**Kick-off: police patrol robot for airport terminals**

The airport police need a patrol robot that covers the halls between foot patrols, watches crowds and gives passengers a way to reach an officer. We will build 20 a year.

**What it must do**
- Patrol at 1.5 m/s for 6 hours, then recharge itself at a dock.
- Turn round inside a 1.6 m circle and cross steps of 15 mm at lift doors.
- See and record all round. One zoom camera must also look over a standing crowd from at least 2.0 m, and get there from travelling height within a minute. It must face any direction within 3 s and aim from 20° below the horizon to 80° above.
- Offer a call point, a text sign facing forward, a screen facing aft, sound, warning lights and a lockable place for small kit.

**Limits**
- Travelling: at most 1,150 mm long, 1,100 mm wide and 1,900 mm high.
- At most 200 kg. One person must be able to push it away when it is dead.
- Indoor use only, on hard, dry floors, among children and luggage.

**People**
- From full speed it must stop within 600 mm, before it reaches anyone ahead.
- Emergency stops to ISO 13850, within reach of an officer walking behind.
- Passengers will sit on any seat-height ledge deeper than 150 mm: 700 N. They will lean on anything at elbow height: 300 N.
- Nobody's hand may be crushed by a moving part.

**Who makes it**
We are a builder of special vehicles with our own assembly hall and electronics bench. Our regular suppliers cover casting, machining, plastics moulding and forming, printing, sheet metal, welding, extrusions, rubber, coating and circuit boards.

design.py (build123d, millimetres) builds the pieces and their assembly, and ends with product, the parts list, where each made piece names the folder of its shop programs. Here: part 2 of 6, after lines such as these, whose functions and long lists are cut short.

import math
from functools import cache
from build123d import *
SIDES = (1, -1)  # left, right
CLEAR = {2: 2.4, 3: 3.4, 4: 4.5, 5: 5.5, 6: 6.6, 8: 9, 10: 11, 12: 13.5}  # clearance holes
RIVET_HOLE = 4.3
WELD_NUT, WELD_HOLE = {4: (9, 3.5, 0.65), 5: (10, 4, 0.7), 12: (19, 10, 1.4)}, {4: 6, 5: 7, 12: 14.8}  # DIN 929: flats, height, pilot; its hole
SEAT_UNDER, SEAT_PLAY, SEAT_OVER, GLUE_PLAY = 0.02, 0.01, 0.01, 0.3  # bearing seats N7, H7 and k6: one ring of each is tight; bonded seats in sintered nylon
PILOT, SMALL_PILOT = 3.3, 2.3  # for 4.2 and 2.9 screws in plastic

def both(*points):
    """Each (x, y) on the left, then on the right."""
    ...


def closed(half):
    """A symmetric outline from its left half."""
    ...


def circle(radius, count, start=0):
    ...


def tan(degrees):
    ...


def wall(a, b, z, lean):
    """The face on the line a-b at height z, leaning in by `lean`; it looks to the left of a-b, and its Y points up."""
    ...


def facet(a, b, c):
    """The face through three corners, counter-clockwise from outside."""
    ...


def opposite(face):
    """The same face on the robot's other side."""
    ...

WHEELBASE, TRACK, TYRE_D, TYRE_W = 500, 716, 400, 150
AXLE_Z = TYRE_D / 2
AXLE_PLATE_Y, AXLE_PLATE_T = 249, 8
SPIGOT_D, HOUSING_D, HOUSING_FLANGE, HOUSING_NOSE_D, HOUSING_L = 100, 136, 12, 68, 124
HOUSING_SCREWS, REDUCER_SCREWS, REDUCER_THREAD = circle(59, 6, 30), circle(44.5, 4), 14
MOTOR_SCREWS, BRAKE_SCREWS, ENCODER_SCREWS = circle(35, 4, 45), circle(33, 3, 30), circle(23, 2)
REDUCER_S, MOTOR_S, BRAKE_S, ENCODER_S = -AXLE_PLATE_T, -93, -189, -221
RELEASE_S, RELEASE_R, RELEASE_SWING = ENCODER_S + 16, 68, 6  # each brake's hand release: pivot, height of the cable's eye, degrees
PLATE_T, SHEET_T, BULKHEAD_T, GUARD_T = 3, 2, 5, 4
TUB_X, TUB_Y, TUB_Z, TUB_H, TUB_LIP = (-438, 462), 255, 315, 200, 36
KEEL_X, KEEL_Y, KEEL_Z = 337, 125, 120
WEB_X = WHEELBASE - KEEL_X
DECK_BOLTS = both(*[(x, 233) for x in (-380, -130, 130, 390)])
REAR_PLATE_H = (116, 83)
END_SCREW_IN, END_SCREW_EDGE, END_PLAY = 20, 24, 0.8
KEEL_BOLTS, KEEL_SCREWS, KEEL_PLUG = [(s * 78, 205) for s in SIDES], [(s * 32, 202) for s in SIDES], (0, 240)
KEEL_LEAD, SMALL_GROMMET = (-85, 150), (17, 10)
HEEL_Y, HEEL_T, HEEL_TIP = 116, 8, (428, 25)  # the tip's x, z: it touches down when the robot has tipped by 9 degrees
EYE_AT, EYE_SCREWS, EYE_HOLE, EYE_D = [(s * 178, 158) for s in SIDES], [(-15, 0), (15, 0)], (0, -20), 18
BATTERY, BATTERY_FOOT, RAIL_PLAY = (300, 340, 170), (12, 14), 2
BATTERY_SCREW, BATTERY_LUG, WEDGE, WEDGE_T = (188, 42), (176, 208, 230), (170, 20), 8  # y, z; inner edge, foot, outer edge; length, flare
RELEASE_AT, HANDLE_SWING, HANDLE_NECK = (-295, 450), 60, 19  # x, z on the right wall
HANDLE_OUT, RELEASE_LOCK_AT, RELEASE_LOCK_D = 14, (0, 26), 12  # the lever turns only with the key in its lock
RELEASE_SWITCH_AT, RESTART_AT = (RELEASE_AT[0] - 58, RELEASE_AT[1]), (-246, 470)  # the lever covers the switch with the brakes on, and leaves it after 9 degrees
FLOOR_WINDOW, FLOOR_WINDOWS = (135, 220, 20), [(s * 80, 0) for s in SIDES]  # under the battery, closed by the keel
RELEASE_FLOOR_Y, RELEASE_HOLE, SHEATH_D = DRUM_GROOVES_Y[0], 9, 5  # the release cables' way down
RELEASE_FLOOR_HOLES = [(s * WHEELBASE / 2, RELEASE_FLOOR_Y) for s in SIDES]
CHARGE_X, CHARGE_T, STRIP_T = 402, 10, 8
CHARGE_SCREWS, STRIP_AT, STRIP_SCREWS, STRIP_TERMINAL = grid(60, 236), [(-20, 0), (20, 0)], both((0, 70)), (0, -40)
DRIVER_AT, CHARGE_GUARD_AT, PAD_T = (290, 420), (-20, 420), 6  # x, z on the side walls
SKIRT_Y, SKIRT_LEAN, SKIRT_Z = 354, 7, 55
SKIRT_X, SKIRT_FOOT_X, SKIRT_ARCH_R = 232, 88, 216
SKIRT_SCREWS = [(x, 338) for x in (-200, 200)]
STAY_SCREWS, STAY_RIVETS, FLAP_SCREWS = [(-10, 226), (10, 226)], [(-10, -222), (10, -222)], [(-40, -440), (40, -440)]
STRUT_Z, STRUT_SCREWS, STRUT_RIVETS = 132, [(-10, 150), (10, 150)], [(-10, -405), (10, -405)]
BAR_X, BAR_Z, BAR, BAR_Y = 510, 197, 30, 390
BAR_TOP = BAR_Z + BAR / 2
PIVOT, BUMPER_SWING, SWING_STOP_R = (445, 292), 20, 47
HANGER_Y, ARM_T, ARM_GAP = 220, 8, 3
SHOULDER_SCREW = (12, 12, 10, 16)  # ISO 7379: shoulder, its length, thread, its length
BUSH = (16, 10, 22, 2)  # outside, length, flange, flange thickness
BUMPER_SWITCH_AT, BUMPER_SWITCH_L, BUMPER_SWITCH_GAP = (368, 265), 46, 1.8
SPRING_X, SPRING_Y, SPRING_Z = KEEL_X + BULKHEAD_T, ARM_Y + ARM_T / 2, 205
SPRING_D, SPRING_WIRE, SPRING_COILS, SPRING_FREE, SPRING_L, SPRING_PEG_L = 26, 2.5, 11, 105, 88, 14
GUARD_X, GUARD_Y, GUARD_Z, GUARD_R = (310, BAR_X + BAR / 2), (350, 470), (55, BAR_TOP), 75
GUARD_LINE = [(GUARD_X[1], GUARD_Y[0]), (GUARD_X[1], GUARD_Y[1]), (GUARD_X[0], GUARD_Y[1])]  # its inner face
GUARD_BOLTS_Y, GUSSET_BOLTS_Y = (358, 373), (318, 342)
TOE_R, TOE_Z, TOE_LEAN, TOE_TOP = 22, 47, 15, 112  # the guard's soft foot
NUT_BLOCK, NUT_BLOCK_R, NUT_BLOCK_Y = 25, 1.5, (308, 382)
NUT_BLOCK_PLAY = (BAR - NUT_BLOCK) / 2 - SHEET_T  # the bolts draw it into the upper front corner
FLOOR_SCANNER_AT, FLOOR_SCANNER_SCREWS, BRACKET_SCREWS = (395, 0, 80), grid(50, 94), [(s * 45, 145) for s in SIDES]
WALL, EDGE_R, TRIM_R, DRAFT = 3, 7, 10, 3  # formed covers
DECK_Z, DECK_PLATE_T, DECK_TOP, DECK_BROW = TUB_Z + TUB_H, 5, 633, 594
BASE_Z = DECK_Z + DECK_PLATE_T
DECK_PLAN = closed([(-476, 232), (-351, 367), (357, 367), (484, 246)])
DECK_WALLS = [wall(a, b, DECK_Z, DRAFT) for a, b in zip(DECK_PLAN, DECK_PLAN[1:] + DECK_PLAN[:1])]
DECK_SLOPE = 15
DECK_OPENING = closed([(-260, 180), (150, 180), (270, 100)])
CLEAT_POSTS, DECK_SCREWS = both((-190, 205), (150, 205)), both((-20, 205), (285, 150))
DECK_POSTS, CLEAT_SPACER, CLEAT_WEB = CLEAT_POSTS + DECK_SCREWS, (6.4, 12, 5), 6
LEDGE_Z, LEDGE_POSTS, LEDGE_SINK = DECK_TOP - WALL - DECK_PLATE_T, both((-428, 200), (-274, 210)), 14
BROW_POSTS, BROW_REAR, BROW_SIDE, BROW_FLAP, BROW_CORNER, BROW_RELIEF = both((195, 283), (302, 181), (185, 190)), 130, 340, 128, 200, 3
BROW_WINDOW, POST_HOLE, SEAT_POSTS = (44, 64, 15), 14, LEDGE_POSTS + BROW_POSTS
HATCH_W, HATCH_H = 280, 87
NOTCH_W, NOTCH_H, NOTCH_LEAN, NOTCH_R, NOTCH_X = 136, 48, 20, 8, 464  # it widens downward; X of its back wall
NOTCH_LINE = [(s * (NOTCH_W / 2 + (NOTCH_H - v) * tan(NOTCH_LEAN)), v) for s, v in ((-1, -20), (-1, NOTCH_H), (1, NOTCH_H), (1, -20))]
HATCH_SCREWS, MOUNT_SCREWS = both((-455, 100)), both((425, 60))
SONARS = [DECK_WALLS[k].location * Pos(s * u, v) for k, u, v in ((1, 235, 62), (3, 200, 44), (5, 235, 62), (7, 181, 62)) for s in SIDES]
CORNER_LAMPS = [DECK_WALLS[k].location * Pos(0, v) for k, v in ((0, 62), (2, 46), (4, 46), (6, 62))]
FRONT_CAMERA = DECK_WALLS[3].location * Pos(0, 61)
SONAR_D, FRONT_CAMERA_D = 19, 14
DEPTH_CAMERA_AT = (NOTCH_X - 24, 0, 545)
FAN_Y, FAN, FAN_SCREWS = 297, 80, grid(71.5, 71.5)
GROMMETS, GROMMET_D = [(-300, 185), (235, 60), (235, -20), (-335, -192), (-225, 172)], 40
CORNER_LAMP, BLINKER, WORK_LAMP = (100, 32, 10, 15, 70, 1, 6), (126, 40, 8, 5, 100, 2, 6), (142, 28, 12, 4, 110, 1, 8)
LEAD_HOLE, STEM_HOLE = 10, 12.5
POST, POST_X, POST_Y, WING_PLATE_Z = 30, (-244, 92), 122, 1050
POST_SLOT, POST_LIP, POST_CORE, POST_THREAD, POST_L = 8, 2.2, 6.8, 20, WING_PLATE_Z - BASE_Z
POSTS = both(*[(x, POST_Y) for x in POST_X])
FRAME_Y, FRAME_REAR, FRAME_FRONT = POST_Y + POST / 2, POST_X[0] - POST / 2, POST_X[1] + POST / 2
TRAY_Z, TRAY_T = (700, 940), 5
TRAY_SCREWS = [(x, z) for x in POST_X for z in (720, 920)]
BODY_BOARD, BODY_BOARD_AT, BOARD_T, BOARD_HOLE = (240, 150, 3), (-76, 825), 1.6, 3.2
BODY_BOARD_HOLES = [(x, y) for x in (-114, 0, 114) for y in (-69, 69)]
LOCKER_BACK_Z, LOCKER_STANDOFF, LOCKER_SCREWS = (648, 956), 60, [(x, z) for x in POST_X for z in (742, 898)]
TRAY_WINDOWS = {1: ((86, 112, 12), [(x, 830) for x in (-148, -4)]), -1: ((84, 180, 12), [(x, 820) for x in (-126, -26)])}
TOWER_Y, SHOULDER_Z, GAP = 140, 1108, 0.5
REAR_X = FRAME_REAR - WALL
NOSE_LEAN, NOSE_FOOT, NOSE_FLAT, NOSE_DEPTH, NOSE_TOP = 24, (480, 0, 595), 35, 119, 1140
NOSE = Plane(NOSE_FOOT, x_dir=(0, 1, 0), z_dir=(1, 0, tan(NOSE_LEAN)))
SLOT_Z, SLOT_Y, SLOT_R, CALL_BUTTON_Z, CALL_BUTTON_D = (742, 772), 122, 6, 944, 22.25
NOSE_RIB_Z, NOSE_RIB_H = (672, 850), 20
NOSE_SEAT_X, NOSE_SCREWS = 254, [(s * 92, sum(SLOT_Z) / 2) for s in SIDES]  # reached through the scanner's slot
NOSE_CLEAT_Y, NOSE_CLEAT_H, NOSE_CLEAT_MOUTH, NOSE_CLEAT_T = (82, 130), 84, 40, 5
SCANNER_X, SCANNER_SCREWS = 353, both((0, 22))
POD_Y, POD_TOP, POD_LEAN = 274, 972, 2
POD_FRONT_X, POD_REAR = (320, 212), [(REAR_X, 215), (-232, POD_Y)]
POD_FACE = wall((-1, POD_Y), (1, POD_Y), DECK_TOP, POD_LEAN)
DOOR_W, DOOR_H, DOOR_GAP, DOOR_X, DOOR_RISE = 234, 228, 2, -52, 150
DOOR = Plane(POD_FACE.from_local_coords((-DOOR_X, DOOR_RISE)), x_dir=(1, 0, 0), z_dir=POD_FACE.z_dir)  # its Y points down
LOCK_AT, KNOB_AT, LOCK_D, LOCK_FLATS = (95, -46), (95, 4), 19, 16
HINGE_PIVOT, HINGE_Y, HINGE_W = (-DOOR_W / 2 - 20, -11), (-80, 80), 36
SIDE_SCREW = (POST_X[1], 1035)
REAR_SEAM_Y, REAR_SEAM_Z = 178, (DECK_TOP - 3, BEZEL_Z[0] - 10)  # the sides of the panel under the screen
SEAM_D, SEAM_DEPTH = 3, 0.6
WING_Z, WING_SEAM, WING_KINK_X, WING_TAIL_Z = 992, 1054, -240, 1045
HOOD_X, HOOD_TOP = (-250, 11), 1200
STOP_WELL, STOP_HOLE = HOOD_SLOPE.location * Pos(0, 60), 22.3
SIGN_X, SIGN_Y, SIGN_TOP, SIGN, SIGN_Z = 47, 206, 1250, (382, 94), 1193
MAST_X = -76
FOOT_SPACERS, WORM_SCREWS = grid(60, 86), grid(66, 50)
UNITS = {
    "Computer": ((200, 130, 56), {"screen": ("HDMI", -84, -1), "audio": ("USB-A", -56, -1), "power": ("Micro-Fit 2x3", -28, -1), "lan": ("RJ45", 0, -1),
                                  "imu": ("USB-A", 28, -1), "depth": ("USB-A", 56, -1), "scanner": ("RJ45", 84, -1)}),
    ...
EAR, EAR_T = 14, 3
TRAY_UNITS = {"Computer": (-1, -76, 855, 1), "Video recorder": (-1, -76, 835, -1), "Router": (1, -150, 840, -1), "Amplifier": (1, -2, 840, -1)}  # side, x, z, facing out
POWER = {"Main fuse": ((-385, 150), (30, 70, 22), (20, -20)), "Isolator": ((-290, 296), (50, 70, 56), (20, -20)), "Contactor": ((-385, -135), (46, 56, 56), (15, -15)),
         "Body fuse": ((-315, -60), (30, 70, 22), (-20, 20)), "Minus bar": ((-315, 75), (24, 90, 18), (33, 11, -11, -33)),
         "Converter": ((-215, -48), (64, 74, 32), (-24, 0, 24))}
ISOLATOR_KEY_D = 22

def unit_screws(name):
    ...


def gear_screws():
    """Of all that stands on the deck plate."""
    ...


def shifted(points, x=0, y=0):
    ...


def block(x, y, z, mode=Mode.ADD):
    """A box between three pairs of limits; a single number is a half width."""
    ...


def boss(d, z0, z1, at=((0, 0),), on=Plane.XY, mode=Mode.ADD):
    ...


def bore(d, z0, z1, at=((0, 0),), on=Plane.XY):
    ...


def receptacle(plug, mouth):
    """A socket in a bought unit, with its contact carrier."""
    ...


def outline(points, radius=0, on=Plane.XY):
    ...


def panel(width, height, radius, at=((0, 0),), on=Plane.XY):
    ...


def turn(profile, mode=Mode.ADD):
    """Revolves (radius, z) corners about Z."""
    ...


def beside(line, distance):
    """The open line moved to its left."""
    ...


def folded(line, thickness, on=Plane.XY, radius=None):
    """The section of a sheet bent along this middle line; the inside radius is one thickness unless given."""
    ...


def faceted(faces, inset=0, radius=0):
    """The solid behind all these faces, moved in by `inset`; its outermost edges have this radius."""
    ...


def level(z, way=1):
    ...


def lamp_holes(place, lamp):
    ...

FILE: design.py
@cache
def make_restart_switch():
    with BuildPart() as switch:
        turn([(0, -30), (9, -30), (9, -16), (11, -16), (11, 0), (14, 0), (13, 2.5), (7, 2.5), (7, 3.5), (0, 3.5)])
        block(1, 3.5, (-10, 3.5), Mode.SUBTRACT)  # keyway
    return switch.part


@cache
def make_brake_disc():
    with BuildPart() as disc:
        boss(57, BRAKE_S - 10.4, BRAKE_S - 5.3)  # drawn released
        boss(18, BRAKE_S - 19, BRAKE_S - 5.3)
        bore(10, BRAKE_S - 19, BRAKE_S)
        block(1.5, (0, 6.4), (BRAKE_S - 19, BRAKE_S), Mode.SUBTRACT)
    return disc.part


@cache
def make_encoder():
    with BuildPart() as encoder:
        boss(38, ENCODER_S - 18, ENCODER_S)
        extrude(panel(54, 12, 5, on=level(ENCODER_S)), -2)
        bore(10.4, ENCODER_S - 15, ENCODER_S)
        bore(CLEAR[3], ENCODER_S - 2, ENCODER_S, ENCODER_SCREWS)
    return encoder.part


# ---------------------------------------------------------------- chassis

REAR_PLATE_Z = (TUB_Z, DECK_Z - GAP - REAR_PLATE_H[1])
END_PLATES = [(TUB_X[1] - END_SCREW_IN, TUB_Z, TUB_H - GAP), *[(TUB_X[0] + END_SCREW_IN, z, h) for z, h in zip(REAR_PLATE_Z, REAR_PLATE_H)]]
END_SCREWS = [(x, z + up) for x, z, h in END_PLATES for up in (END_SCREW_EDGE, h - END_SCREW_EDGE)]


@cache
def make_chassis_tub():
    y, low, high = TUB_Y - PLATE_T / 2, PLATE_T / 2, TUB_H - PLATE_T / 2
    line = [(TUB_LIP - TUB_Y, high), (-y, high), (-y, low), (y, low), (y, high), (TUB_Y - TUB_LIP, high)]
    with BuildPart() as tub:
        extrude(folded(line, PLATE_T, Plane.YZ.offset(TUB_X[0])), TUB_X[1] - TUB_X[0])
        extrude(panel(140, 2 * KEEL_Y - 8, 15, [(s * WHEELBASE / 2, 0) for s in SIDES]), PLATE_T, mode=Mode.SUBTRACT)  # hand holes over the motors
        extrude(panel(76, 200, 8, [(CHARGE_X, 0)]), PLATE_T, mode=Mode.SUBTRACT)
        bore(WELD_HOLE[5], 0, PLATE_T, shifted(CHARGE_SCREWS, CHARGE_X) + both(*STAY_SCREWS))
        bore(RELEASE_HOLE, 0, PLATE_T, RELEASE_FLOOR_HOLES)
        bore(HANDLE_NECK + 0.5, TUB_Y - PLATE_T, TUB_Y, shifted([RELEASE_AT], y=-TUB_Z), Plane.XZ)
        bore(STEM_HOLE, TUB_Y - PLATE_T, TUB_Y, shifted([RELEASE_SWITCH_AT, *shifted([RELEASE_LOCK_AT], *RELEASE_AT)], y=-TUB_Z), Plane.XZ)
        bore(STOP_HOLE, TUB_Y - PLATE_T, TUB_Y, shifted([RESTART_AT], y=-TUB_Z), Plane.XZ)
        extrude(panel(*FLOOR_WINDOW, FLOOR_WINDOWS), PLATE_T, mode=Mode.SUBTRACT)
        bore(8.7, TUB_H - PLATE_T, TUB_H, DECK_BOLTS)
        bore(WELD_HOLE[4], -TUB_Y, TUB_Y, shifted(END_SCREWS, y=-TUB_Z), Plane.XZ)
    return tub.part


@cache
def make_driver_pad():
    with BuildPart() as pad:
        extrude(panel(24, 100, 3), PAD_T)
        bore(4, 0, PAD_T, [(0, y) for _, y in unit_screws("Motor driver")[:2]])
    return pad.part


@cache
def make_end_plate(height):
    x, y = -SHEET_T / 2 - SHEET_T, TUB_Y + END_PLAY + SHEET_T / 2
    with BuildPart() as plate:
        extrude(folded([(32, y), (x, y), (x, -y), (32, -y)], SHEET_T), height)
        holes = [(END_SCREW_IN, z) for z in (END_SCREW_EDGE, height - END_SCREW_EDGE)]
        bore(CLEAR[4], -y - SHEET_T, y + SHEET_T, holes, Plane.XZ)
    return plate.part


def make_front_plate():
    """Comes off for the motor drivers."""
    return make_end_plate(TUB_H - GAP)


def make_lower_rear_plate():
    return make_end_plate(REAR_PLATE_H[0])


def make_upper_rear_plate():
    return make_end_plate(REAR_PLATE_H[1])


@cache
def make_keel():
    y, high = KEEL_Y - SHEET_T / 2, TUB_Z - KEEL_Z
    with BuildPart() as keel:
        extrude(folded([(-y, high), (-y, SHEET_T / 2), (y, SHEET_T / 2), (y, high)], SHEET_T, Plane.YZ), KEEL_X, both=True)
        bore(92, -KEEL_Y, KEEL_Y, [(s * WHEELBASE / 2, AXLE_Z - KEEL_Z) for s in SIDES], Plane.XZ)
        bore(RELEASE_HOLE, 0, KEEL_Y, [(s * WHEELBASE / 2, AXLE_Z + RELEASE_R - KEEL_Z) for s in SIDES], Plane.XZ)  # release cables
        bore(WELD_HOLE[5], -KEEL_Y, KEEL_Y, shifted(STRUT_SCREWS, y=-KEEL_Z), Plane.XZ)
        bore(12, 0, SHEET_T, [(s * 120, 0) for s in SIDES])  # drains
    return keel.part


def bulkhead_edge():
    return panel(2 * AXLE_PLATE_Y, TUB_Z - KEEL_Z, 2, [(0, (TUB_Z + KEEL_Z) / 2)])


@cache
def make_bulkhead():
    """Drawn across the robot, with heights from the floor."""
    with BuildPart() as plate:
        extrude(bulkhead_edge(), BULKHEAD_T)
        extrude(panel(48, 105, 10, [(s * 190, 240) for s in SIDES]), BULKHEAD_T, mode=Mode.SUBTRACT)
        extrude(panel(116, 84, 10, [(0, 233)]), BULKHEAD_T, mode=Mode.SUBTRACT)  # way to the brakes
        bore(WELD_HOLE[12], 0, BULKHEAD_T, KEEL_BOLTS)
        bore(SMALL_GROMMET[0], 0, BULKHEAD_T, [KEEL_LEAD])
        bore(EYE_D, 0, BULKHEAD_T, shifted(EYE_AT, *EYE_HOLE))
        bore(5, 0, BULKHEAD_T, [p for at in EYE_AT for p in shifted(EYE_SCREWS, *at)])
        bore(6, 0, BULKHEAD_T, BRACKET_SCREWS + [(s * SPRING_Y, SPRING_Z) for s in SIDES])
    return plate.part


@cache
def make_keel_door():
    with BuildPart() as door:
        extrude(panel(200, 115, 10, [(0, 233)]), SHEET_T)
        bore(CLEAR[12], 0, SHEET_T, KEEL_BOLTS)
        bore(35, 0, SHEET_T, [KEEL_PLUG])
        bore(CLEAR[6], 0, SHEET_T, KEEL_SCREWS)
    return door.part


@cache
def make_axle_plate():
    with BuildPart() as plate:
        extrude(panel(KEEL_X - WEB_X, TUB_Z - KEEL_Z, 2, [(0, (TUB_Z + KEEL_Z) / 2 - AXLE_Z)]), -AXLE_PLATE_T)
        bore(SPIGOT_D, -AXLE_PLATE_T, 0)
        bore(8, -AXLE_PLATE_T, 0, HOUSING_SCREWS)
    return plate.part


@cache
def make_axle_web():
    with BuildPart() as web:
        extrude(panel(AXLE_PLATE_Y - KEEL_Y, TUB_Z - KEEL_Z, 2), PLATE_T)
        extrude(panel(64, 125, 20), PLATE_T, mode=Mode.SUBTRACT)
    return web.part


@cache
def make_heel():
    """Drawn in the robot's X and Z; catches the robot if a push tips it."""
    (x, z), front = HEEL_TIP, KEEL_X + BULKHEAD_T
    with BuildPart() as heel:
        extrude(outline([(170, KEEL_Z), (front, KEEL_Z), (front + 30, z + 53), (x + 10, z + 53), (x + 10, z + 20), (x, z), (x - 28, z), (170, KEEL_Z - 15)], 2), HEEL_T / 2, both=True)
    return heel.part


@cache
def make_lashing_eye():
    with BuildPart() as eye:
        extrude(outline([(-30, 12), (-30, -12), (0, -50), (30, -12), (30, 12)], 9), PLATE_T)
        bore(EYE_D, 0, PLATE_T, [EYE_HOLE])
        bore(CLEAR[5], 0, PLATE_T, EYE_SCREWS)
    return eye.part


@cache
def make_battery_rail():
    lip, web = BATTERY_FOOT[1] + RAIL_PLAY + SHEET_T / 2, RAIL_PLAY + SHEET_T / 2
    with BuildPart() as rail:
        extrude(folded([(-9, lip), (web, lip), (web, SHEET_T / 2), (24, SHEET_T / 2)], SHEET_T, Plane.YZ), BATTERY[0] / 2, both=True)
    return rail.part


@cache
def make_battery_wedge():
    """Lies on the floor behind a rail, and steers the battery's foot into it."""
    length, flare = WEDGE
    with BuildPart() as wedge:
        extrude(outline([(-1, 0), (-40, 0), (-length, flare), (-length, flare + 8), (-1, flare + 8)], 2), WEDGE_T / 2, both=True)
    return wedge.part


@cache
def make_battery_lug():
    """Reaches over a rail's mouth; the battery's ear seats on it. Back to front, the battery stops 300 short and the tub won't close."""
    (inner, foot, outer), z = BATTERY_LUG, BATTERY_SCREW[1]
    with BuildPart() as lug:
        extrude(outline([(foot, 0), (outer, 0), (outer, z - 12), (foot, z + 12), (inner, z + 12), (inner, z - 20), (foot, z - 20)], 2), PAD_T / 2, both=True)
        bore(6, -PAD_T, PAD_T, [BATTERY_SCREW])
    return lug.part


BATTERY_SOCKETS = {"SB50": (90, 100), "XT60": (135, 70), "Micro-Fit 2x2": (142, 130)}  # load, charge and data: y, z on its rear face


@cache
def make_battery():
    x, y = BATTERY[0] / 2, BATTERY[1] / 2
    with BuildPart() as battery:
        extrude(panel(*BATTERY[:2], 8), BATTERY[2])
        chamfer(battery.edges().group_by(Axis.Z)[-1], 3)
        block(x, y + BATTERY_FOOT[0], (0, BATTERY_FOOT[1]))
        block((-x - EAR_T, -x), BATTERY_SCREW[0] + 12, (BATTERY_SCREW[1] - 20, BATTERY_SCREW[1] + 10))  # rack ears
        block((-x - 30, -x), 60, (120, 135))  # handle
        block((-x - 22, -x), 50, (120, 135), Mode.SUBTRACT)
        for plug, (y, z) in BATTERY_SOCKETS.items():
            receptacle(plug, Plane((-x, y, z), x_dir=(0, 1, 0), z_dir=(-1, 0, 0)))
        bore(CLEAR[6], -x - EAR_T, -x, [(s * BATTERY_SCREW[0], BATTERY_SCREW[1]) for s in SIDES], Plane.YZ)
    return battery.part


@cache
def make_contact_block():
    with BuildPart() as plate:
        extrude(panel(92, 262, 8), CHARGE_T)
        extrude(panel(14, 104, 5, STRIP_AT), CHARGE_T, mode=Mode.SUBTRACT)  # the lugs bear on the copper itself
        bore(CLEAR[5], 0, CHARGE_T, CHARGE_SCREWS + [p for at in STRIP_AT for p in shifted(STRIP_SCREWS, *at)])
    return plate.part


@cache
def make_charging_strip():
    with BuildPart() as strip:
        extrude(panel(20, 200, 6), STRIP_T)
        bore(5, 0, STRIP_T, [*STRIP_SCREWS, STRIP_TERMINAL])
    return strip.part


SKIRT_FACE = wall((-1, SKIRT_Y), (1, SKIRT_Y), DECK_Z, SKIRT_LEAN)  # the middle of the sheet


def skirt_y(z):
    return SKIRT_Y + (DECK_Z - z) * tan(SKIRT_LEAN)


@cache
def make_skirt():
    top, foot = DECK_Z - SHEET_T / 2, SKIRT_Z - DECK_Z
    with BuildPart() as skirt:
        extrude(folded([(SKIRT_Y - 26, top), (skirt_y(top), top), (skirt_y(SKIRT_Z), SKIRT_Z)], SHEET_T, Plane.YZ), SKIRT_X, both=True)
        with BuildSketch(SKIRT_FACE):
            with BuildLine():
                ThreePointArc((SKIRT_X, -55), (WHEELBASE / 2 - SKIRT_ARCH_R, -290), (SKIRT_FOOT_X, foot + 15))
                Polyline((SKIRT_FOOT_X, foot + 15), (SKIRT_FOOT_X, foot - 10), (SKIRT_X, foot - 10), (SKIRT_X, -55))
            make_face()
            mirror(about=Plane.YZ)
        extrude(amount=SHEET_T, both=True, mode=Mode.SUBTRACT)  # wheel arches
        bore(RIVET_HOLE, -SHEET_T, SHEET_T, STAY_RIVETS + STRUT_RIVETS, SKIRT_FACE)
        bore(CLEAR[4], -SHEET_T, SHEET_T, FLAP_SCREWS, SKIRT_FACE)
        bore(CLEAR[5], DECK_Z - SHEET_T, DECK_Z, SKIRT_SCREWS)
        bore(CLEAR[5], DECK_Z - SHEET_T, DECK_Z, shifted(FAN_SCREWS[::2], y=FAN_Y))  # clears the tips of the fan's screws
    return skirt.part


@cache
def make_skirt_stay():
    top = TUB_Z - SHEET_T / 2
    back = SHEET_T / math.cos(math.radians(SKIRT_LEAN))
    with BuildPart() as stay:
        extrude(folded([(214, top), (skirt_y(top) - back, top), (skirt_y(top - 32) - back, top - 32)], SHEET_T, Plane.YZ), 20, both=True)
        bore(RIVET_HOLE, -2 * SHEET_T, 0, STAY_RIVETS, SKIRT_FACE)
        bore(CLEAR[5], TUB_Z - SHEET_T, TUB_Z, STAY_SCREWS)
    return stay.part


@cache
def make_skirt_strut():
    """Takes a kick at the skirt's foot into the keel."""
    y, back = KEEL_Y + SHEET_T / 2, SHEET_T / math.cos(math.radians(SKIRT_LEAN))
    with BuildPart() as strut:
        extrude(folded([(y, STRUT_Z + 30), (y, STRUT_Z), *[(skirt_y(z) - back, z) for z in (STRUT_Z, STRUT_Z - 32)]], SHEET_T, Plane.YZ), 20, both=True)
        bore(RIVET_HOLE, -2 * SHEET_T, 0, STRUT_RIVETS, SKIRT_FACE)
        bore(CLEAR[5], -KEEL_Y - SHEET_T, -KEEL_Y, STRUT_SCREWS, Plane.XZ)
    return strut.part


@cache
def make_skirt_flap():
    with BuildPart() as flap:
        extrude(outline([(-66, 16), (-SKIRT_FOOT_X, -12), (-SKIRT_FOOT_X, -56), (SKIRT_FOOT_X, -56), (SKIRT_FOOT_X, -12), (66, 16)], 4), PLATE_T)
        bore(CLEAR[4], 0, PLATE_T, [(x, 0) for x, _ in FLAP_SCREWS])
    return flap.part


# ---------------------------------------------------------------- bumper

SWING_STOP = (PIVOT[0], PIVOT[1] - SWING_STOP_R)


@cache
def make_bumper_hanger():
    """Drawn in the robot's X and Z, as is the arm."""
    front, low = PIVOT[0] + 16, SWING_STOP[1] - 14
    with BuildPart() as hanger:
        extrude(outline([(SPRING_X, TUB_Z), (front, TUB_Z), (front, low), (front - 36, low), (SPRING_X, low + 20)], 2), ARM_T / 2, both=True)
        bore(SHOULDER_SCREW[2], -ARM_T, ARM_T, [PIVOT, SWING_STOP])
        bore(12, -ARM_T, ARM_T, [BUMPER_SWITCH_AT])
    return hanger.part


@cache
def make_bumper_arm():
    """Its tail covers the bumper switch at rest, and leaves it after 3 degrees."""
    (x, z), (switch_x, switch_z) = PIVOT, BUMPER_SWITCH_AT
    seat, bar, low = SPRING_X + SPRING_L, BAR_X - BAR / 2, BAR_TOP - BAR
    slot = SHOULDER_SCREW[0] + 1
    short = math.degrees((slot - SHOULDER_SCREW[0]) / 2 / SWING_STOP_R)
    with BuildPart() as arm:
        with BuildSketch():
            add(outline([(x - 8, z + 15), (x + 16, z + 6), (bar - 5, BAR_TOP + 18), (BAR_X + 10, BAR_TOP + 8), (BAR_X + 10, BAR_TOP), (bar, BAR_TOP), (bar, low), (seat, low),
                         (seat, SPRING_Z + 20), (seat - 12, switch_z - 3), (switch_x - 10, switch_z - 3), (switch_x - 10, switch_z + 15)], 3))
            add(outline([(seat, SPRING_Z - 9), (seat, SPRING_Z + 9), (seat - 10, SPRING_Z + 5), (seat - 10, SPRING_Z - 5)]))  # enters the spring
            with Locations(PIVOT):
                Circle(18)
                Circle(BUSH[0] / 2, mode=Mode.SUBTRACT)
            with BuildLine(mode=Mode.PRIVATE) as swing:
                CenterArc(PIVOT, SWING_STOP_R, short - 90, BUMPER_SWING - 2 * short)
            SlotArc(swing.wire(), slot, mode=Mode.SUBTRACT)
        extrude(amount=ARM_T / 2, both=True)
    return arm.part


@cache
def make_bush():
    with BuildPart() as bush:
        boss(BUSH[0], BUSH[3] - BUSH[1], 0)
        boss(BUSH[2], 0, BUSH[3])
        bore(SHOULDER_SCREW[0] + 0.04, -BUSH[1], BUSH[3])
    return bush.part


def spring_peg_profile():
    r, hole = SPRING_D / 2 - SPRING_WIRE - 0.5, CLEAR[6] / 2
    return [(hole, 0), (r - 0.5, 0), (r, 0.5), (r, SPRING_PEG_L - 6), (r - 2, SPRING_PEG_L), (hole, SPRING_PEG_L)]


@cache
def make_spring_peg():
    with BuildPart() as peg:
        turn(spring_peg_profile())
    return peg.part


@cache
def make_scanner_bracket():
    x, _, z = FLOOR_SCANNER_AT
    back, low = SPRING_X + GUARD_T / 2, z - GUARD_T / 2
    with BuildPart() as bracket:
        extrude(folded([(back, BRACKET_SCREWS[0][1] + 15), (back, low), (x + 40, low)], GUARD_T, Plane.XZ), 56, both=True)
        bore(CLEAR[6], SPRING_X, SPRING_X + GUARD_T, BRACKET_SCREWS, Plane.YZ)
        bore(4, z - GUARD_T, z, shifted(FLOOR_SCANNER_SCREWS, x))
    return bracket.part


@cache
def make_floor_scanner():
    """Looks out under the bar, 145 above the floor."""
    with BuildPart() as scanner:
        extrude(panel(76, 76, 16), 48)
        extrude(panel(64, 106, 5), EAR_T)
        turn([(0, 48), (33, 48), (38, 82), (38, 88), (34, 92), (0, 92)])
        boss(12, 38, 46, [(0, 24)], Plane.XZ)  # M12 socket
        bore(CLEAR[4], 0, EAR_T, FLOOR_SCANNER_SCREWS)
    return scanner.part


@cache
def make_bumper_spring():
    with BuildPart() as spring:
        boss(SPRING_D, 0, SPRING_L)
        bore(SPRING_D - 2 * SPRING_WIRE, 0, SPRING_L)
    return spring.part


@cache
def make_bumper_bar():
    with BuildPart() as bar:
        with BuildSketch(Plane.XZ):
            RectangleRounded(BAR, BAR, 3)
            RectangleRounded(BAR - 2 * SHEET_T, BAR - 2 * SHEET_T, 1, mode=Mode.SUBTRACT)
        extrude(amount=BAR_Y, both=True)
        bore(CLEAR[6], 0, BAR / 2, [(NUT_BLOCK_PLAY, s * y) for s in SIDES for y in GUSSET_BOLTS_Y])
        bore(CLEAR[6], 0, BAR / 2, [(s * y, NUT_BLOCK_PLAY) for s in SIDES for y in GUARD_BOLTS_Y], Plane.YZ)
    return bar.part


@cache
def make_bar_plug():
    with BuildPart() as plug:
        extrude(panel(BAR, BAR, 3), 3)
        extrude(panel(BAR - 2 * SHEET_T + 0.08, BAR - 2 * SHEET_T + 0.08, 1), -8)
    return plug.part


@cache
def make_safety_edge():
    with BuildPart() as edge:
        with BuildSketch(Plane.XZ) as section:
            Rectangle(24, BAR, align=(Align.MIN, Align.CENTER))
            fillet(section.vertices().group_by(Axis.X)[-1], 13)
        extrude(amount=GUARD_Y[0] - 2, both=True)
    return edge.part


@cache
def make_left_guard():
    """Rolled round the front tyre's shoulder."""
    with BuildPart() as guard:
        extrude(folded(beside(GUARD_LINE, -GUARD_T / 2), GUARD_T, level(GUARD_Z[0]), GUARD_R), GUARD_Z[1] - GUARD_Z[0])
        bore(CLEAR[6], BAR_X, BAR_X + BAR, [(y, BAR_Z + NUT_BLOCK_PLAY) for y in GUARD_BOLTS_Y], Plane.YZ)
    return guard.part


@cache
def make_right_guard():
    with BuildPart() as guard:
        mirror(make_left_guard(), Plane.XZ)
    return guard.part


@cache
def make_guard_top():
    """Welded along the guard's upper edge, and bolted down on the bar."""
    start, corner, (tail, side) = beside(GUARD_LINE, -GUARD_T / 2)
    back = BAR_X - BAR / 2
    throat = (back, side - 24)
    with BuildPart() as top:
        with BuildSketch() as plan:
            add(outline([(back, NUT_BLOCK_Y[0]), (start[0], NUT_BLOCK_Y[0]), corner, (tail, side), (tail, side - 14), throat]))
            fillet(plan.vertices().group_by(Axis.Y)[0] + plan.vertices().group_by(Axis.X)[0], 2)
            for at, radius in ((corner, GUARD_R + GUARD_T / 2), (throat, GUARD_R - BAR)):
                fillet(plan.vertices().sort_by_distance((*at, 0))[0], radius)
        extrude(amount=GUARD_T / 2, both=True)
        bore(CLEAR[6], -GUARD_T, GUARD_T, [(BAR_X + NUT_BLOCK_PLAY, y) for y in GUSSET_BOLTS_Y])
    return top.part


@cache
def make_nut_block():
    """Slides into the bar's end, and takes a guard's four bolts."""
    with BuildPart() as nut:
        extrude(panel(NUT_BLOCK, NUT_BLOCK, NUT_BLOCK_R, on=Plane.XZ.offset(-NUT_BLOCK_Y[1])), NUT_BLOCK_Y[1] - NUT_BLOCK_Y[0])
        bore(6, -NUT_BLOCK, NUT_BLOCK, [(y, 0) for y in GUARD_BOLTS_Y], Plane.YZ)
        bore(6, -NUT_BLOCK, NUT_BLOCK, [(0, y) for y in GUSSET_BOLTS_Y])
    return nut.part


@cache
def make_left_guard_foot():
    """A skinned foam cushion, bonded round the guard's lower edge: it swells to a round toe, and both ends are rounded off."""
    (front, start), corner, (tail, side) = beside(GUARD_LINE, -GUARD_T)
    ends = [Plane((front, start + TOE_R, 0), x_dir=(1, 0, 0), z_dir=(0, -1, 0)), Plane((tail + TOE_R, side, 0), x_dir=(0, 1, 0), z_dir=(1, 0, 0))]
    (out, up), = circle(TOE_R, 1, TOE_LEAN)
    with BuildSketch() as section:
        with BuildLine():
            RadiusArc((0, TOE_Z - TOE_R), (out, TOE_Z + up), -TOE_R)
            Polyline((out, TOE_Z + up), (out - (TOE_TOP - TOE_Z - up) * tan(TOE_LEAN), TOE_TOP), (0, TOE_TOP), (0, TOE_Z - TOE_R))
        make_face()
        fillet(section.vertices().group_by(Axis.Y)[-1].sort_by(Axis.X)[-1], 4)
    with BuildPart() as foot:
        with BuildLine() as way:
            FilletPolyline(ends[0].origin, corner, ends[1].origin, radius=GUARD_R + GUARD_T)
        sweep(ends[0] * section.face(), way.wire())
        for end, turning in zip(ends, (-1, 1)):
            revolve(end * section.face(), Axis(end.origin, (0, 0, turning)), 90)
    return foot.part


@cache
def make_right_guard_foot():
    with BuildPart() as foot:
        mirror(make_left_guard_foot(), Plane.XZ)
    return foot.part


# ---------------------------------------------------------------- deck and frame

def deck_plate_edge():
    with BuildSketch() as edge:
        add(outline(DECK_PLAN, 15))
        offset(amount=-7)
        add(panel(60, NOTCH_W + 2 * (NOTCH_H - DECK_PLATE_T) * tan(NOTCH_LEAN), 6, [(NOTCH_X + 30, 0)]), mode=Mode.SUBTRACT)
    return edge.sketch


@cache
def make_deck_plate():
    with BuildPart() as plate:
        with BuildSketch():
            add(deck_plate_edge())
            with Locations(*both((0, FAN_Y))):
                with GridLocations(12, 1, 6, 1):
                    SlotOverall(58, 6, rotation=90, mode=Mode.SUBTRACT)  # fan grilles
        extrude(amount=DECK_PLATE_T)
        bore(GROMMET_D, 0, DECK_PLATE_T, GROMMETS)
        bore(CLEAR[8], 0, DECK_PLATE_T, POSTS)
        bore(CLEAR[6], 0, DECK_PLATE_T, DECK_BOLTS + DECK_POSTS + SEAT_POSTS + shifted(FOOT_SPACERS, MAST_X))
        bore(ISOLATOR_KEY_D + 1, 0, DECK_PLATE_T, POWER["Isolator"][:1])
        bore(5, 0, DECK_PLATE_T, both(*SKIRT_SCREWS) + HATCH_SCREWS)
        bore(4, 0, DECK_PLATE_T, gear_screws() + MOUNT_SCREWS + both(*shifted(FAN_SCREWS, y=FAN_Y)))
    return plate.part


@cache
def deck_form(inset=0, radius=EDGE_R):
    brow = (DECK_BROW - DECK_Z) * tan(DRAFT)
    slopes = [wall(*beside(DECK_PLAN[k:k + 2], -brow), DECK_BROW, 90 - DECK_SLOPE) for k in (2, 3, 4)]
    return faceted([*DECK_WALLS, *slopes, level(DECK_TOP), level(DECK_Z - 30, -1)], inset, radius)

@cache
def make_deck_cover():
    """One shell, lowered over the frame before the trays are hung."""
    with BuildPart() as cover:
        add(deck_form())
        add(deck_form(WALL), mode=Mode.SUBTRACT)
        split(bisect_by=level(DECK_Z))
        extrude(outline(DECK_OPENING, TRIM_R, level(DECK_TOP)), -2 * WALL, mode=Mode.SUBTRACT)
        block((DECK_PLAN[0][0] - 5, DECK_PLAN[0][0] + 20), HATCH_W / 2 + 1, (DECK_Z, DECK_Z + HATCH_H), Mode.SUBTRACT)
        extrude(outline(NOTCH_LINE, NOTCH_R, DECK_WALLS[3]), 2 * WALL, both=True, mode=Mode.SUBTRACT)
        for place in SONARS:
            bore(SONAR_D, -2 * WALL, 1, on=Plane(place))
        for place in CORNER_LAMPS:
            lamp_holes(place, CORNER_LAMP)
        bore(CLEAR[6], DECK_TOP - 2 * WALL, DECK_TOP, DECK_POSTS)
        bore(FRONT_CAMERA_D, -2 * WALL, 1, on=Plane(FRONT_CAMERA))
    return cover.part


@cache
def ledge_blank():
    with BuildPart() as blank:
        extrude(outline(closed([(-444, 232), (-386, 295), (DECK_OPENING[0][0] - 2, 295)]), 8), DECK_PLATE_T)
    return blank.part


@cache
def make_ledge_plate():
    """Bears whoever sits on the deck's rear ledge, and roofs the power gear"""
    with BuildPart() as plate:
        add(ledge_blank())
        with Locations(*[(x, y, DECK_PLATE_T) for x, y in LEDGE_POSTS]):
            CounterSinkHole(CLEAR[6] / 2, LEDGE_SINK / 2, counter_sink_angle=90)
    return plate.part


def brow_flap(start, way, corners, windows):
    """Folded down along `way` to lie under a slope of the cover; corners and windows lie along the crease and out from it."""
    outward, slope, t = Vector(-way.Y, way.X), math.radians(DECK_SLOPE), DECK_PLATE_T
    origin = Vector(*start, t / 2)
    knee = [(-BROW_RELIEF - 1, 0), (0, 0), (2 * t * math.cos(slope), -2 * t * math.sin(slope))]
    extrude(folded(knee, t, Plane(origin, x_dir=outward, z_dir=way)), corners[1][0])
    face = Plane(origin, x_dir=way, z_dir=outward * math.sin(slope) + Vector(0, 0, math.cos(slope)))
    extrude(outline(corners, on=face), t / 2, both=True)
    extrude(panel(*BROW_WINDOW, [(u, BROW_FLAP - 48) for u in windows], face), t, both=True, mode=Mode.SUBTRACT)


@cache
def brow_blank():
    inset = (DECK_BROW - DECK_Z) * tan(DRAFT) + (DECK_TOP - DECK_BROW) / tan(DECK_SLOPE) + (WALL + DECK_PLATE_T / 2) * tan(DECK_SLOPE / 2)
    (far, hip, *_), (_, root, *_) = (beside(DECK_PLAN[2:6], -inset - more) for more in (0, BROW_RELIEF))
    way = (Vector(hip) - Vector(far)).normalized()
    start, side = Vector(hip) - way * (BROW_CORNER + BROW_RELIEF), Vector(root) + way * (BROW_SIDE - root[1]) / way.Y
    inner, front, t = beside(DECK_OPENING[:4], 4)[1:3], 2 * (hip[1] - BROW_RELIEF), DECK_PLATE_T
    with BuildPart() as blank:
        brow_flap((start.X, start.Y), way, [(0, t), (BROW_CORNER, t), (BROW_CORNER, BROW_FLAP), (98, BROW_FLAP), (0, 32)], [140])
        mirror(about=Plane.XZ)
        brow_flap((hip[0], front / 2), Vector(0, -1), [(0, t), (front, t), (front, BROW_FLAP), (0, BROW_FLAP)], [front / 2 + 64 * k for k in range(-2, 3)])
        extrude(outline(closed([*inner[::-1], (BROW_REAR, inner[0][1]), (BROW_REAR, BROW_SIDE), (side.X, side.Y), root])), t)
        bore(POST_HOLE, 0, t, [post for post in DECK_POSTS if post[0] > BROW_REAR])
    return blank.part


@cache
def make_brow_plate():
    """Backs the deck cover's front and its three slopes, and bears whoever sits there"""
    with BuildPart() as plate:
        add(brow_blank())
        with Locations(*[(x, y, DECK_PLATE_T) for x, y in BROW_POSTS]):
            CounterSinkHole(CLEAR[6] / 2, LEDGE_SINK / 2, counter_sink_angle=90)
    return plate.part


@cache
def make_rear_hatch():
    x, z = DECK_PLAN[0][0] + SHEET_T / 2, -SHEET_T / 2
    with BuildPart() as hatch:
        extrude(folded([(x + 30, z), (x, z), (x + (HATCH_H - GAP) * tan(DRAFT), HATCH_H - 1.5)], SHEET_T, Plane.XZ), HATCH_W / 2 - GAP, both=True)
        bore(CLEAR[5], -SHEET_T, 0, HATCH_SCREWS)
    return hatch.part


@cache
def make_camera_mount():
    """Lines the deck's front notch, and carries the depth camera in its back wall."""
    back, _, z = DEPTH_CAMERA_AT
    floor = Plane((NOTCH_X, 0, DECK_Z), x_dir=(0, 1, 0), z_dir=(1, 0, 0))
    with BuildPart() as mount:
        extrude(outline(beside(NOTCH_LINE, WALL), NOTCH_R + WALL, floor.offset(-WALL)), 30)
        extrude(outline(NOTCH_LINE, NOTCH_R, floor), 30, mode=Mode.SUBTRACT)
        split(bisect_by=DECK_WALLS[3].offset(-WALL - 1), keep=Keep.BOTTOM)
        split(bisect_by=level(BASE_Z))
        block((back - 24, NOTCH_X), NOTCH_W / 2, (BASE_Z, BASE_Z + WALL))
        block((back - WALL, NOTCH_X), 49, (BASE_Z, z + 16))
        block((back, NOTCH_X), 46, (z - 13, z + 13), Mode.SUBTRACT)
        block((back - WALL, back), (-44, -28), (z - 6, z + 6), Mode.SUBTRACT)
        bore(CLEAR[3], back - WALL, back, [(s * 22.5, z) for s in SIDES], Plane.YZ)
        bore(CLEAR[4], BASE_Z, BASE_Z + WALL, MOUNT_SCREWS)
    return mount.part


@cache
def make_depth_camera():
    with BuildPart() as camera:
        extrude(panel(90, 25, 12), 25)
        bore(9, 24, 25, [(x, 0) for x in (-32, -14, 10, 30)])
        bore(3, 0, 6, [(s * 22.5, 0) for s in SIDES])
        receptacle("USB-C", Plane((-36, 0, 0), x_dir=(1, 0, 0), z_dir=(0, 0, -1)))
    return camera.part


@cache
def make_flush_sensor(d, plug=None):
    """An ultrasonic sensor or small camera in its push-in rubber sleeve."""
    with BuildPart() as sensor:
        turn([(0, -20), (d / 2 - 1, -20), (d / 2 + 0.3, -18), (d / 2 + 0.3, 0), (d / 2 + 2.5, 0), (d / 2 + 1.5, 2), (d / 2 - 2, 2), (d / 2 - 2, 1.2), (0, 1.2)])
        if plug:
            receptacle(plug, Plane((0, 0, -20), x_dir=(1, 0, 0), z_dir=(0, 0, -1)))
    return sensor.part


@cache
def make_lamp(lamp):
    length, height, depth, corner, pitch, rows, count = lamp
    with BuildPart() as part:
        extrude(panel(length, height, corner), depth)
        chamfer(part.edges().group_by(Axis.Z)[-1], 2)
        with Locations((0, 0, depth)):
            with GridLocations((length - 20) / count, 17, count, rows):
                Cone(2, 5.5, 3, align=(Align.CENTER, Align.CENTER, Align.MAX), mode=Mode.SUBTRACT)  # reflectors
        bore(3, 0, 5.5, [(s * pitch / 2, 0) for s in SIDES])
        receptacle("JST PH 2", Plane((0, 0, 0), x_dir=(1, 0, 0), z_dir=(0, 0, -1)))
    return part.part


@cache
def make_fan():
    with BuildPart() as fan:
        extrude(panel(FAN, FAN, 4), 25)
        bore(FAN - 4, 0, 25)
        boss(32, 0, 23)
        block(FAN / 2 - 1, 2, (0, 2.5))
        with PolarLocations(25, 7):
            with Locations(Location((0, 0, 13), (40, 0, 0))):
                Box(22, 18, 1.2)
        bore(CLEAR[4], 0, 25, FAN_SCREWS)
    return fan.part


@cache
def make_power_gear(name):
    _, (depth, width, height), studs = POWER[name]
    with BuildPart() as gear:
        extrude(panel(depth, width, 5), height)
        extrude(panel(16, width + 2 * EAR, 5), EAR_T)
        boss(6, height, height + 12, [(0, y) for y in studs])
        with BuildSketch(level(height + 4)):
            with Locations(*[(0, y) for y in studs]):
                RegularPolygon(5, 6, major_radius=False)
        extrude(amount=5)  # terminal nuts
        if name == "Isolator":  # its key goes in from under the deck's overhang
            boss(ISOLATOR_KEY_D, -9, 0)
            block(2, 6, (-9, 6), Mode.SUBTRACT)
        bore(CLEAR[4], 0, EAR_T, both((0, (width + EAR) / 2)))
    return gear.part


def unit_socket(name, key):
    """The mouth of a socket, looking out along Z."""
    (_, height, depth), sockets = UNITS[name]
    _, x, side = sockets[key]
    return Plane((x, side * height / 2, depth / 2), x_dir=(1, 0, 0), z_dir=(0, side, 0)) if side else Plane((x, 0, depth), x_dir=(1, 0, 0))


@cache
def make_unit(name):
    (width, height, depth), sockets = UNITS[name]
    with BuildPart() as unit:
        extrude(panel(width, height, 3), depth)
        extrude(panel(width + 2 * EAR, height - 10, 3), EAR_T)
        block(width / 2 - 4, height, (0, 1), Mode.SUBTRACT)  # it stands on its ears
        if name == "Computer":
            with Locations((0, 0, depth)):
                with GridLocations(10, 1, 18, 1):
                    Box(6, height, 24, mode=Mode.SUBTRACT)  # cooling fins
        for key, (plug, _, _) in sockets.items():
            receptacle(plug, unit_socket(name, key))
        bore(CLEAR[4], 0, EAR_T, unit_screws(name))
    return unit.part


def post_section():
    """30 x 30 profile with four 8 mm slots."""
    face, lip = POST / 2, POST / 2 - POST_LIP
    half = [(face, 1 - face), (face, -POST_SLOT / 2), (lip, -POST_SLOT / 2), (lip, -8.2), (10, -8.2), (6, -4.2)]
    side = [*half, *[(x, -y) for x, y in reversed(half)]]
    return [(x * c - y * s, x * s + y * c) for c, s in ((1, 0), (0, 1), (-1, 0), (0, -1)) for x, y in side]


@cache
def make_frame_post():
    with BuildPart() as post:
        extrude(outline(post_section()), POST_L)
        bore(POST_CORE, 0, POST_L)
        bore(8, 0, POST_THREAD)
        bore(8, POST_L - POST_THREAD, POST_L)
    return post.part


@cache
def make_tray(side):
    """Drawn in the robot's X and Z."""
    with BuildPart() as tray:
        extrude(panel(FRAME_FRONT - FRAME_REAR - 6, TRAY_Z[1] - TRAY_Z[0], 6, [(MAST_X, sum(TRAY_Z) / 2)]), TRAY_T)
        bore(CLEAR[5], 0, TRAY_T, TRAY_SCREWS)
        bore(4, 0, TRAY_T, [p for name, (s, x, z, _) in TRAY_UNITS.items() if s == side for p in shifted(unit_screws(name), x, z)])
        size, windows = TRAY_WINDOWS[side]
        extrude(panel(*size, windows), TRAY_T, mode=Mode.SUBTRACT)
        if side == 1:
            bore(4, 0, TRAY_T, LOCKER_SCREWS)
            bore(3, 0, TRAY_T, shifted(BODY_BOARD_HOLES, *BODY_BOARD_AT))
    return tray.part


def make_left_tray():
    return make_tray(1)


def make_right_tray():
    return make_tray(-1)


@cache
def make_locker_back():
    """Shuts the body board and its leads off from the left locker"""
    with BuildPart() as back:
        extrude(panel(FRAME_FRONT - FRAME_REAR - 6, LOCKER_BACK_Z[1] - LOCKER_BACK_Z[0], 6, [(MAST_X, sum(LOCKER_BACK_Z) / 2)]), WALL)
        bore(CLEAR[4], 0, WALL, LOCKER_SCREWS)
    return back.part


@cache
def make_body_board():
    with BuildPart() as board:
        extrude(panel(*BODY_BOARD), BOARD_T)
        bore(BOARD_HOLE, 0, BOARD_T, BODY_BOARD_HOLES)
    return board.part


# ---------------------------------------------------------------- body covers

def nose_x(y, z):
    """Where the nose's skin lies."""
    sweep = max(abs(y) - NOSE_FLAT, 0) / (TOWER_Y - NOSE_FLAT) * NOSE_DEPTH / math.cos(math.radians(NOSE_LEAN))
    return NOSE_FOOT[0] - (z - NOSE_FOOT[2]) * tan(NOSE_LEAN) - sweep


def on_nose(y, z):
    """That point of the skin, seen square to the nose."""
    point = NOSE.to_local_coords(Vector(nose_x(y, z), y, z))
    return point.X, point.Y


LEFT_CHEEK = facet(*[(nose_x(y, z), y, z) for y, z in ((NOSE_FLAT, DECK_TOP), (TOWER_Y, DECK_TOP), (TOWER_Y, SHOULDER_Z))])
CHEEKS = [LEFT_CHEEK, opposite(LEFT_CHEEK)]
NOSE_ACROSS = (-TOWER_Y, -NOSE_FLAT, NOSE_FLAT, TOWER_Y)
NOSE_HEM = [on_nose(y, (DECK_BROW if abs(y) == NOSE_FLAT else DECK_TOP) + 4.5) for y in NOSE_ACROSS]
NOSE_BACK_X = SIGN_X + WALL + GAP  # its roof runs back to the sign
NOSE_BACK = NOSE.to_local_coords(Vector(NOSE_BACK_X, 0, NOSE_TOP))
NOSE_SLOT = [on_nose(s * y, z) for s, z in zip(SIDES, SLOT_Z) for y in (-SLOT_Y, -NOSE_FLAT, NOSE_FLAT, SLOT_Y)]


@cache
def nose_form(inset=0):
    faces = [Plane(NOSE.location.inverse() * face.location) for face in (*CHEEKS, level(NOSE_TOP))]
    return faceted([Plane.XY, *faces, Plane((0, -30, 0), z_dir=(0, -1, tan(10))), level(NOSE_BACK.Z - 40, -1)], inset, EDGE_R)


@cache
def make_nose_cover():
    with BuildPart() as cover:
        add(nose_form())
        add(nose_form(WALL), mode=Mode.SUBTRACT)
        extrude(outline(NOSE_HEM + [(s * TOWER_Y, NOSE_BACK.Y + 10) for s in SIDES], on=level(1)), NOSE_BACK.Z - 1, mode=Mode.INTERSECT)
        extrude(outline(NOSE_SLOT, SLOT_R, level(1)), -NOSE_DEPTH - 10, mode=Mode.SUBTRACT)
        bore(CALL_BUTTON_D, -2 * WALL, 1, [on_nose(0, CALL_BUTTON_Z)])
    return cover.part


@cache
def make_left_nose_cleat():
    """Bonded inside the cheek above and below the scanner's slot; its screw draws the nose onto both ribs"""
    skin, z = LEFT_CHEEK.offset(-WALL), NOSE_SCREWS[0][1]
    with BuildPart() as cleat:
        block((NOSE_SEAT_X, NOSE_FOOT[0]), NOSE_CLEAT_Y, (z - NOSE_CLEAT_H / 2, z + NOSE_CLEAT_H / 2))
        split(bisect_by=skin, keep=Keep.BOTTOM)
        block((NOSE_SEAT_X + NOSE_CLEAT_T, NOSE_FOOT[0]), NOSE_CLEAT_Y, (z - NOSE_CLEAT_MOUTH / 2, z + NOSE_CLEAT_MOUTH / 2), Mode.SUBTRACT)
        for s in SIDES:
            add(faceted([skin.offset(-WALL), level(z + s * (NOSE_CLEAT_MOUTH / 2 + NOSE_CLEAT_T), -s)]), mode=Mode.SUBTRACT)
        bore(CLEAR[4], NOSE_SEAT_X, NOSE_SEAT_X + NOSE_CLEAT_T, NOSE_SCREWS[:1], Plane.YZ)
    return cleat.part


@cache
def make_right_nose_cleat():
    with BuildPart() as cleat:
        mirror(make_left_nose_cleat(), Plane.XZ)
    return cleat.part


@cache
def make_nose_rib(z):
    """Carries the nose cover from the front posts; the lower one is also the scanner's shelf."""
    top = z + NOSE_RIB_H
    skin = [face.offset(-WALL) for face in CHEEKS] + [NOSE.offset(-WALL - 3)]
    frame = [Plane((0, s * (FRAME_Y - 1), 0), z_dir=(0, s, 0)) for s in SIDES] + [Plane((FRAME_FRONT, 0, 0), z_dir=(-1, 0, 0))]
    with BuildPart() as rib:
        add(faceted([*skin, *frame, level(top), level(z - 4, -1)]))
        add(faceted([*skin, *frame, level(top), level(z - 20, -1)], 4), mode=Mode.SUBTRACT)
        for y in (-45, 45):
            block((FRAME_FRONT, nose_x(y, top) - 12), (y - 1.5, y + 1.5), (z - 4, top))
        for s in SIDES:
            block((FRAME_FRONT, FRAME_FRONT + 5), (s * (POST_Y - 16), s * (FRAME_Y - 1)), (top, top + 26))
            extrude(outline([(FRAME_FRONT, top), (FRAME_FRONT + 70, top), (FRAME_FRONT + 5, top + 26), (FRAME_FRONT, top + 26)], on=Plane.XZ.offset(s * (POST_Y - 16))), 2, both=True)
        extrude(panel(90, 70, 10, [(FRAME_FRONT + 70, 0)], level(top)), -5, mode=Mode.SUBTRACT)
        bore(CLEAR[5], FRAME_FRONT, FRAME_FRONT + 5, [(s * POST_Y, top + 14) for s in SIDES], Plane.YZ)
    return rib.part


@cache
def make_scanner_shelf():
    top, x = NOSE_RIB_Z[0] + NOSE_RIB_H, NOSE_SEAT_X
    with BuildPart() as shelf:
        add(make_nose_rib(NOSE_RIB_Z[0]))
        for y, z in NOSE_SCREWS:  # uprights for the nose's cleats
            block((x - 4, x), (y - 9, y + 9), (top, z + 9))
            extrude(outline([(x, top), (x, z), (x - 14, z), (x - 50, top)], on=Plane.XZ.offset(-y)), 2, both=True)
        boss(11, x - 16, x, NOSE_SCREWS, Plane.YZ)
        bore(PILOT, x - 16, x, NOSE_SCREWS, Plane.YZ)
        bore(CLEAR[4], top - 5, top, shifted(SCANNER_SCREWS, SCANNER_X))
    return shelf.part


def make_nose_bracket():
    return make_nose_rib(NOSE_RIB_Z[1])


@cache
def make_scanner():
    with BuildPart() as scanner:
        extrude(panel(76, 76, 16), 48)
        turn([(0, 48), (33, 48), (38, 82), (38, 88), (34, 92), (0, 92)])
        boss(12, -46, -38, [(s * 14, 24) for s in SIDES], Plane.YZ)  # M12 sockets
        bore(4, 0, 8, SCANNER_SCREWS)
    return scanner.part


@cache
def make_call_button():
    with BuildPart() as button:
        turn([(0, -30), (9, -30), (9, -16), (11, -16), (11, 0), (15, 0), (14, 2.2), (9, 2.2), (9, 1), (8.5, 1), (8.5, 2.5), (0, 2.5)])
    return button.part


def flange_x(z):
    return nose_x(TOWER_Y, z) - 5.5


SIDE_TOP, SIDE_STEP_R = NOSE_TOP - WALL - GAP, 2
SIDE_STEPS = [(NOSE_BACK_X, SHOULDER_Z - 1), (-45, WING_Z - 4)]  # under the sign, and under the wing
DOOR_OPENING = (DOOR_W + 2 * DOOR_GAP, DOOR_H + 2 * DOOR_GAP, 6, [(DOOR_X, DOOR.origin.Z)])


def side_edge(spare=0, step_r=SIDE_STEP_R):
    """The side cover's outline; its rear and lower edges lie `spare` further out."""
    (sign, wing), low, peak = SIDE_STEPS, DECK_TOP + GAP - spare, (flange_x(SIDE_TOP), SIDE_TOP)
    with BuildSketch(Plane.XZ.offset(-FRAME_Y)) as edge:
        add(outline([(REAR_X - spare, low), (flange_x(low), low), peak, (sign[0], SIDE_TOP), sign, (wing[0], sign[1]), wing, (REAR_X - spare, wing[1])]))
        for at, radius in ((peak, EDGE_R), (sign, step_r), (wing, TRIM_R)):
            fillet(edge.vertices().sort_by_distance((*at, 0))[0], radius)
    return edge.sketch


@cache
def pod_form(inset=0):
    inner, outer = POD_FRONT_X
    front = facet((inner, TOWER_Y, DECK_TOP), (outer, POD_Y, DECK_TOP), (inner - 100 * tan(NOSE_LEAN), TOWER_Y, DECK_TOP + 100))
    top = Plane((0, TOWER_Y, POD_TOP), z_dir=(0, tan(DRAFT), 1))
    bottom = Plane((0, POD_Y, DECK_TOP - 20), z_dir=(0, tan(10), -1))
    back = Plane((0, TOWER_Y - 30, 0), z_dir=(0, -1, 0))
    return faceted([POD_FACE, front, top, bottom, back, wall(*POD_REAR, DECK_TOP, 0)], inset, EDGE_R)


@cache
def make_left_cover():
    with BuildPart() as cover:
        add(pod_form())
        block(500, (FRAME_Y, TOWER_Y), (DECK_Z, HOOD_TOP))
        add(pod_form(WALL), mode=Mode.SUBTRACT)
        extrude(side_edge(), -POD_Y, mode=Mode.INTERSECT)
        extrude(panel(*DOOR_OPENING, Plane.XZ), -2 * POD_Y, mode=Mode.SUBTRACT)
        bore(CLEAR[5], -TOWER_Y, -FRAME_Y, [SIDE_SCREW], Plane.XZ)
    return cover.part


@cache
def make_right_cover():
    with BuildPart() as cover:
        mirror(make_left_cover(), Plane.XZ)
    return cover.part


@cache
def make_cover_cleat():
    """Bonded inside a side cover; as the cover slides aft, its fork goes under a washer on the deck."""
    reach, thick = POD_Y - CLEAT_POSTS[0][1] - WALL, CLEAT_SPACER[2] - 0.3
    slot = CLEAT_SPACER[1] / 2 + 0.3
    with BuildPart() as cleat:
        extrude(outline([(-16, 0), (reach, 0), (reach - 28 * tan(POD_LEAN), 28), (reach - 5, 28), (reach - 14, thick), (-16, thick)], on=Plane.YZ), 22, both=True)
        for s in SIDES:
            extrude(outline(closed([(s * CLEAT_WEB / 2, slot), (s * 17, slot), (s * 22, slot + 3)])), thick, mode=Mode.SUBTRACT)
    return cleat.part


@cache
def make_door():
    with BuildPart() as door:
        with BuildSketch():
            RectangleRounded(DOOR_W, DOOR_H, 4)
            with BuildSketch(mode=Mode.SUBTRACT):
                with Locations(LOCK_AT):
                    Circle(LOCK_D / 2 + 0.15)
                    Rectangle(2 * LOCK_D, LOCK_FLATS + 0.3, mode=Mode.INTERSECT)
        extrude(amount=-WALL)
        bore(CLEAR[4], -WALL, 0, [KNOB_AT])
    return door.part


@cache
def make_door_stop():
    with BuildPart() as strip:
        extrude(panel(24, DOOR_H - 20, 3), -WALL)
    return strip.part


@cache
def make_hinge_block():
    """The pin lies along Z; +Y is toward the cover."""
    up = -HINGE_PIVOT[1] - WALL
    with BuildPart() as hinge:
        extrude(outline([(-22, up), (-22, up - 2), (-5, -5), (5, -5), (5, up)], 1), HINGE_W / 2 + 7, both=True)
        block(30, (-10, up - 2), HINGE_W / 2 + 0.3, Mode.SUBTRACT)
        bore(4 + GLUE_PLAY, -HINGE_W, HINGE_W)
    return hinge.part


@cache
def make_hinge_arm():
    """A gooseneck, which swings the door out clear of its opening."""
    up = -HINGE_PIVOT[1] - WALL
    with BuildPart() as arm:
        with BuildSketch():
            Circle(34)
            Circle(26, mode=Mode.SUBTRACT)
            add(outline([(-5.5, -40), (40, -40), (40, up), (-5.5, up)]), mode=Mode.INTERSECT)
            add(outline([(-4.5, 0), (-5.5, -8), (-5.5, -32), (2.5, -32), (2.5, 0)]))
            add(outline([(29, up - 9), (62, up - 3), (62, up), (29, up)]))
            Circle(5)
            Circle(2.15, mode=Mode.SUBTRACT)
        extrude(amount=HINGE_W / 2, both=True)
    return arm.part


@cache
def make_lock_barrel():
    with BuildPart() as barrel:
        boss(LOCK_D, -16, 0)
        block(LOCK_D, LOCK_FLATS / 2, 16, Mode.INTERSECT)
        turn([(0, 0), (11.5, 0), (10.5, 2.5), (0, 2.5)])
        bore(13.1, -16, 2.5)
        bore(15.2, 0.9, 2.5)
    return barrel.part


@cache
def make_lock_plug():
    with BuildPart() as plug:
        boss(13, -16.2, 2.5)
        boss(15, 1, 2.5)
        block(3.5, 3.5, (-18, -16))
        block(1, 4, (-8, 2.5), Mode.SUBTRACT)  # keyway
        bore(4, -18, -9)
    return plug.part


@cache
def make_lock_cam():
    grip = 2 * WALL + 1
    with BuildPart() as cam:
        extrude(folded([(-8, -17.2), (15, -17.2), (17, -grip), (32, -grip)], 2, Plane.XZ, 0.5), 7, both=True)
        block(3.55, 3.55, (-19, -16), Mode.SUBTRACT)
    return cam.part


@cache
def make_door_knob():
    with BuildPart() as knob:
        turn([(2, 0), (6, 0), (4.5, 8), (10, 12), (10, 16), (7, 18), (0, 18), (0, 9), (2, 9)])
    return knob.part


REAR = Plane((REAR_X, 0, 0), x_dir=(0, 1, 0), z_dir=(1, 0, 0))  # the robot's Y and Z; looks inward
REAR_OUTLINE = [(s * y, z) for s in SIDES for y, z in [(208, DECK_TOP + GAP), (208, POD_TOP - 7.5), (FRAME_Y - 1, POD_TOP - 7.5), (FRAME_Y - 1, WING_Z - 1)][::s]]
REAR_SEAMS = [[Vector(REAR_X - SEAM_D / 2 + SEAM_DEPTH, s * REAR_SEAM_Y, z) for z in REAR_SEAM_Z] for s in SIDES]
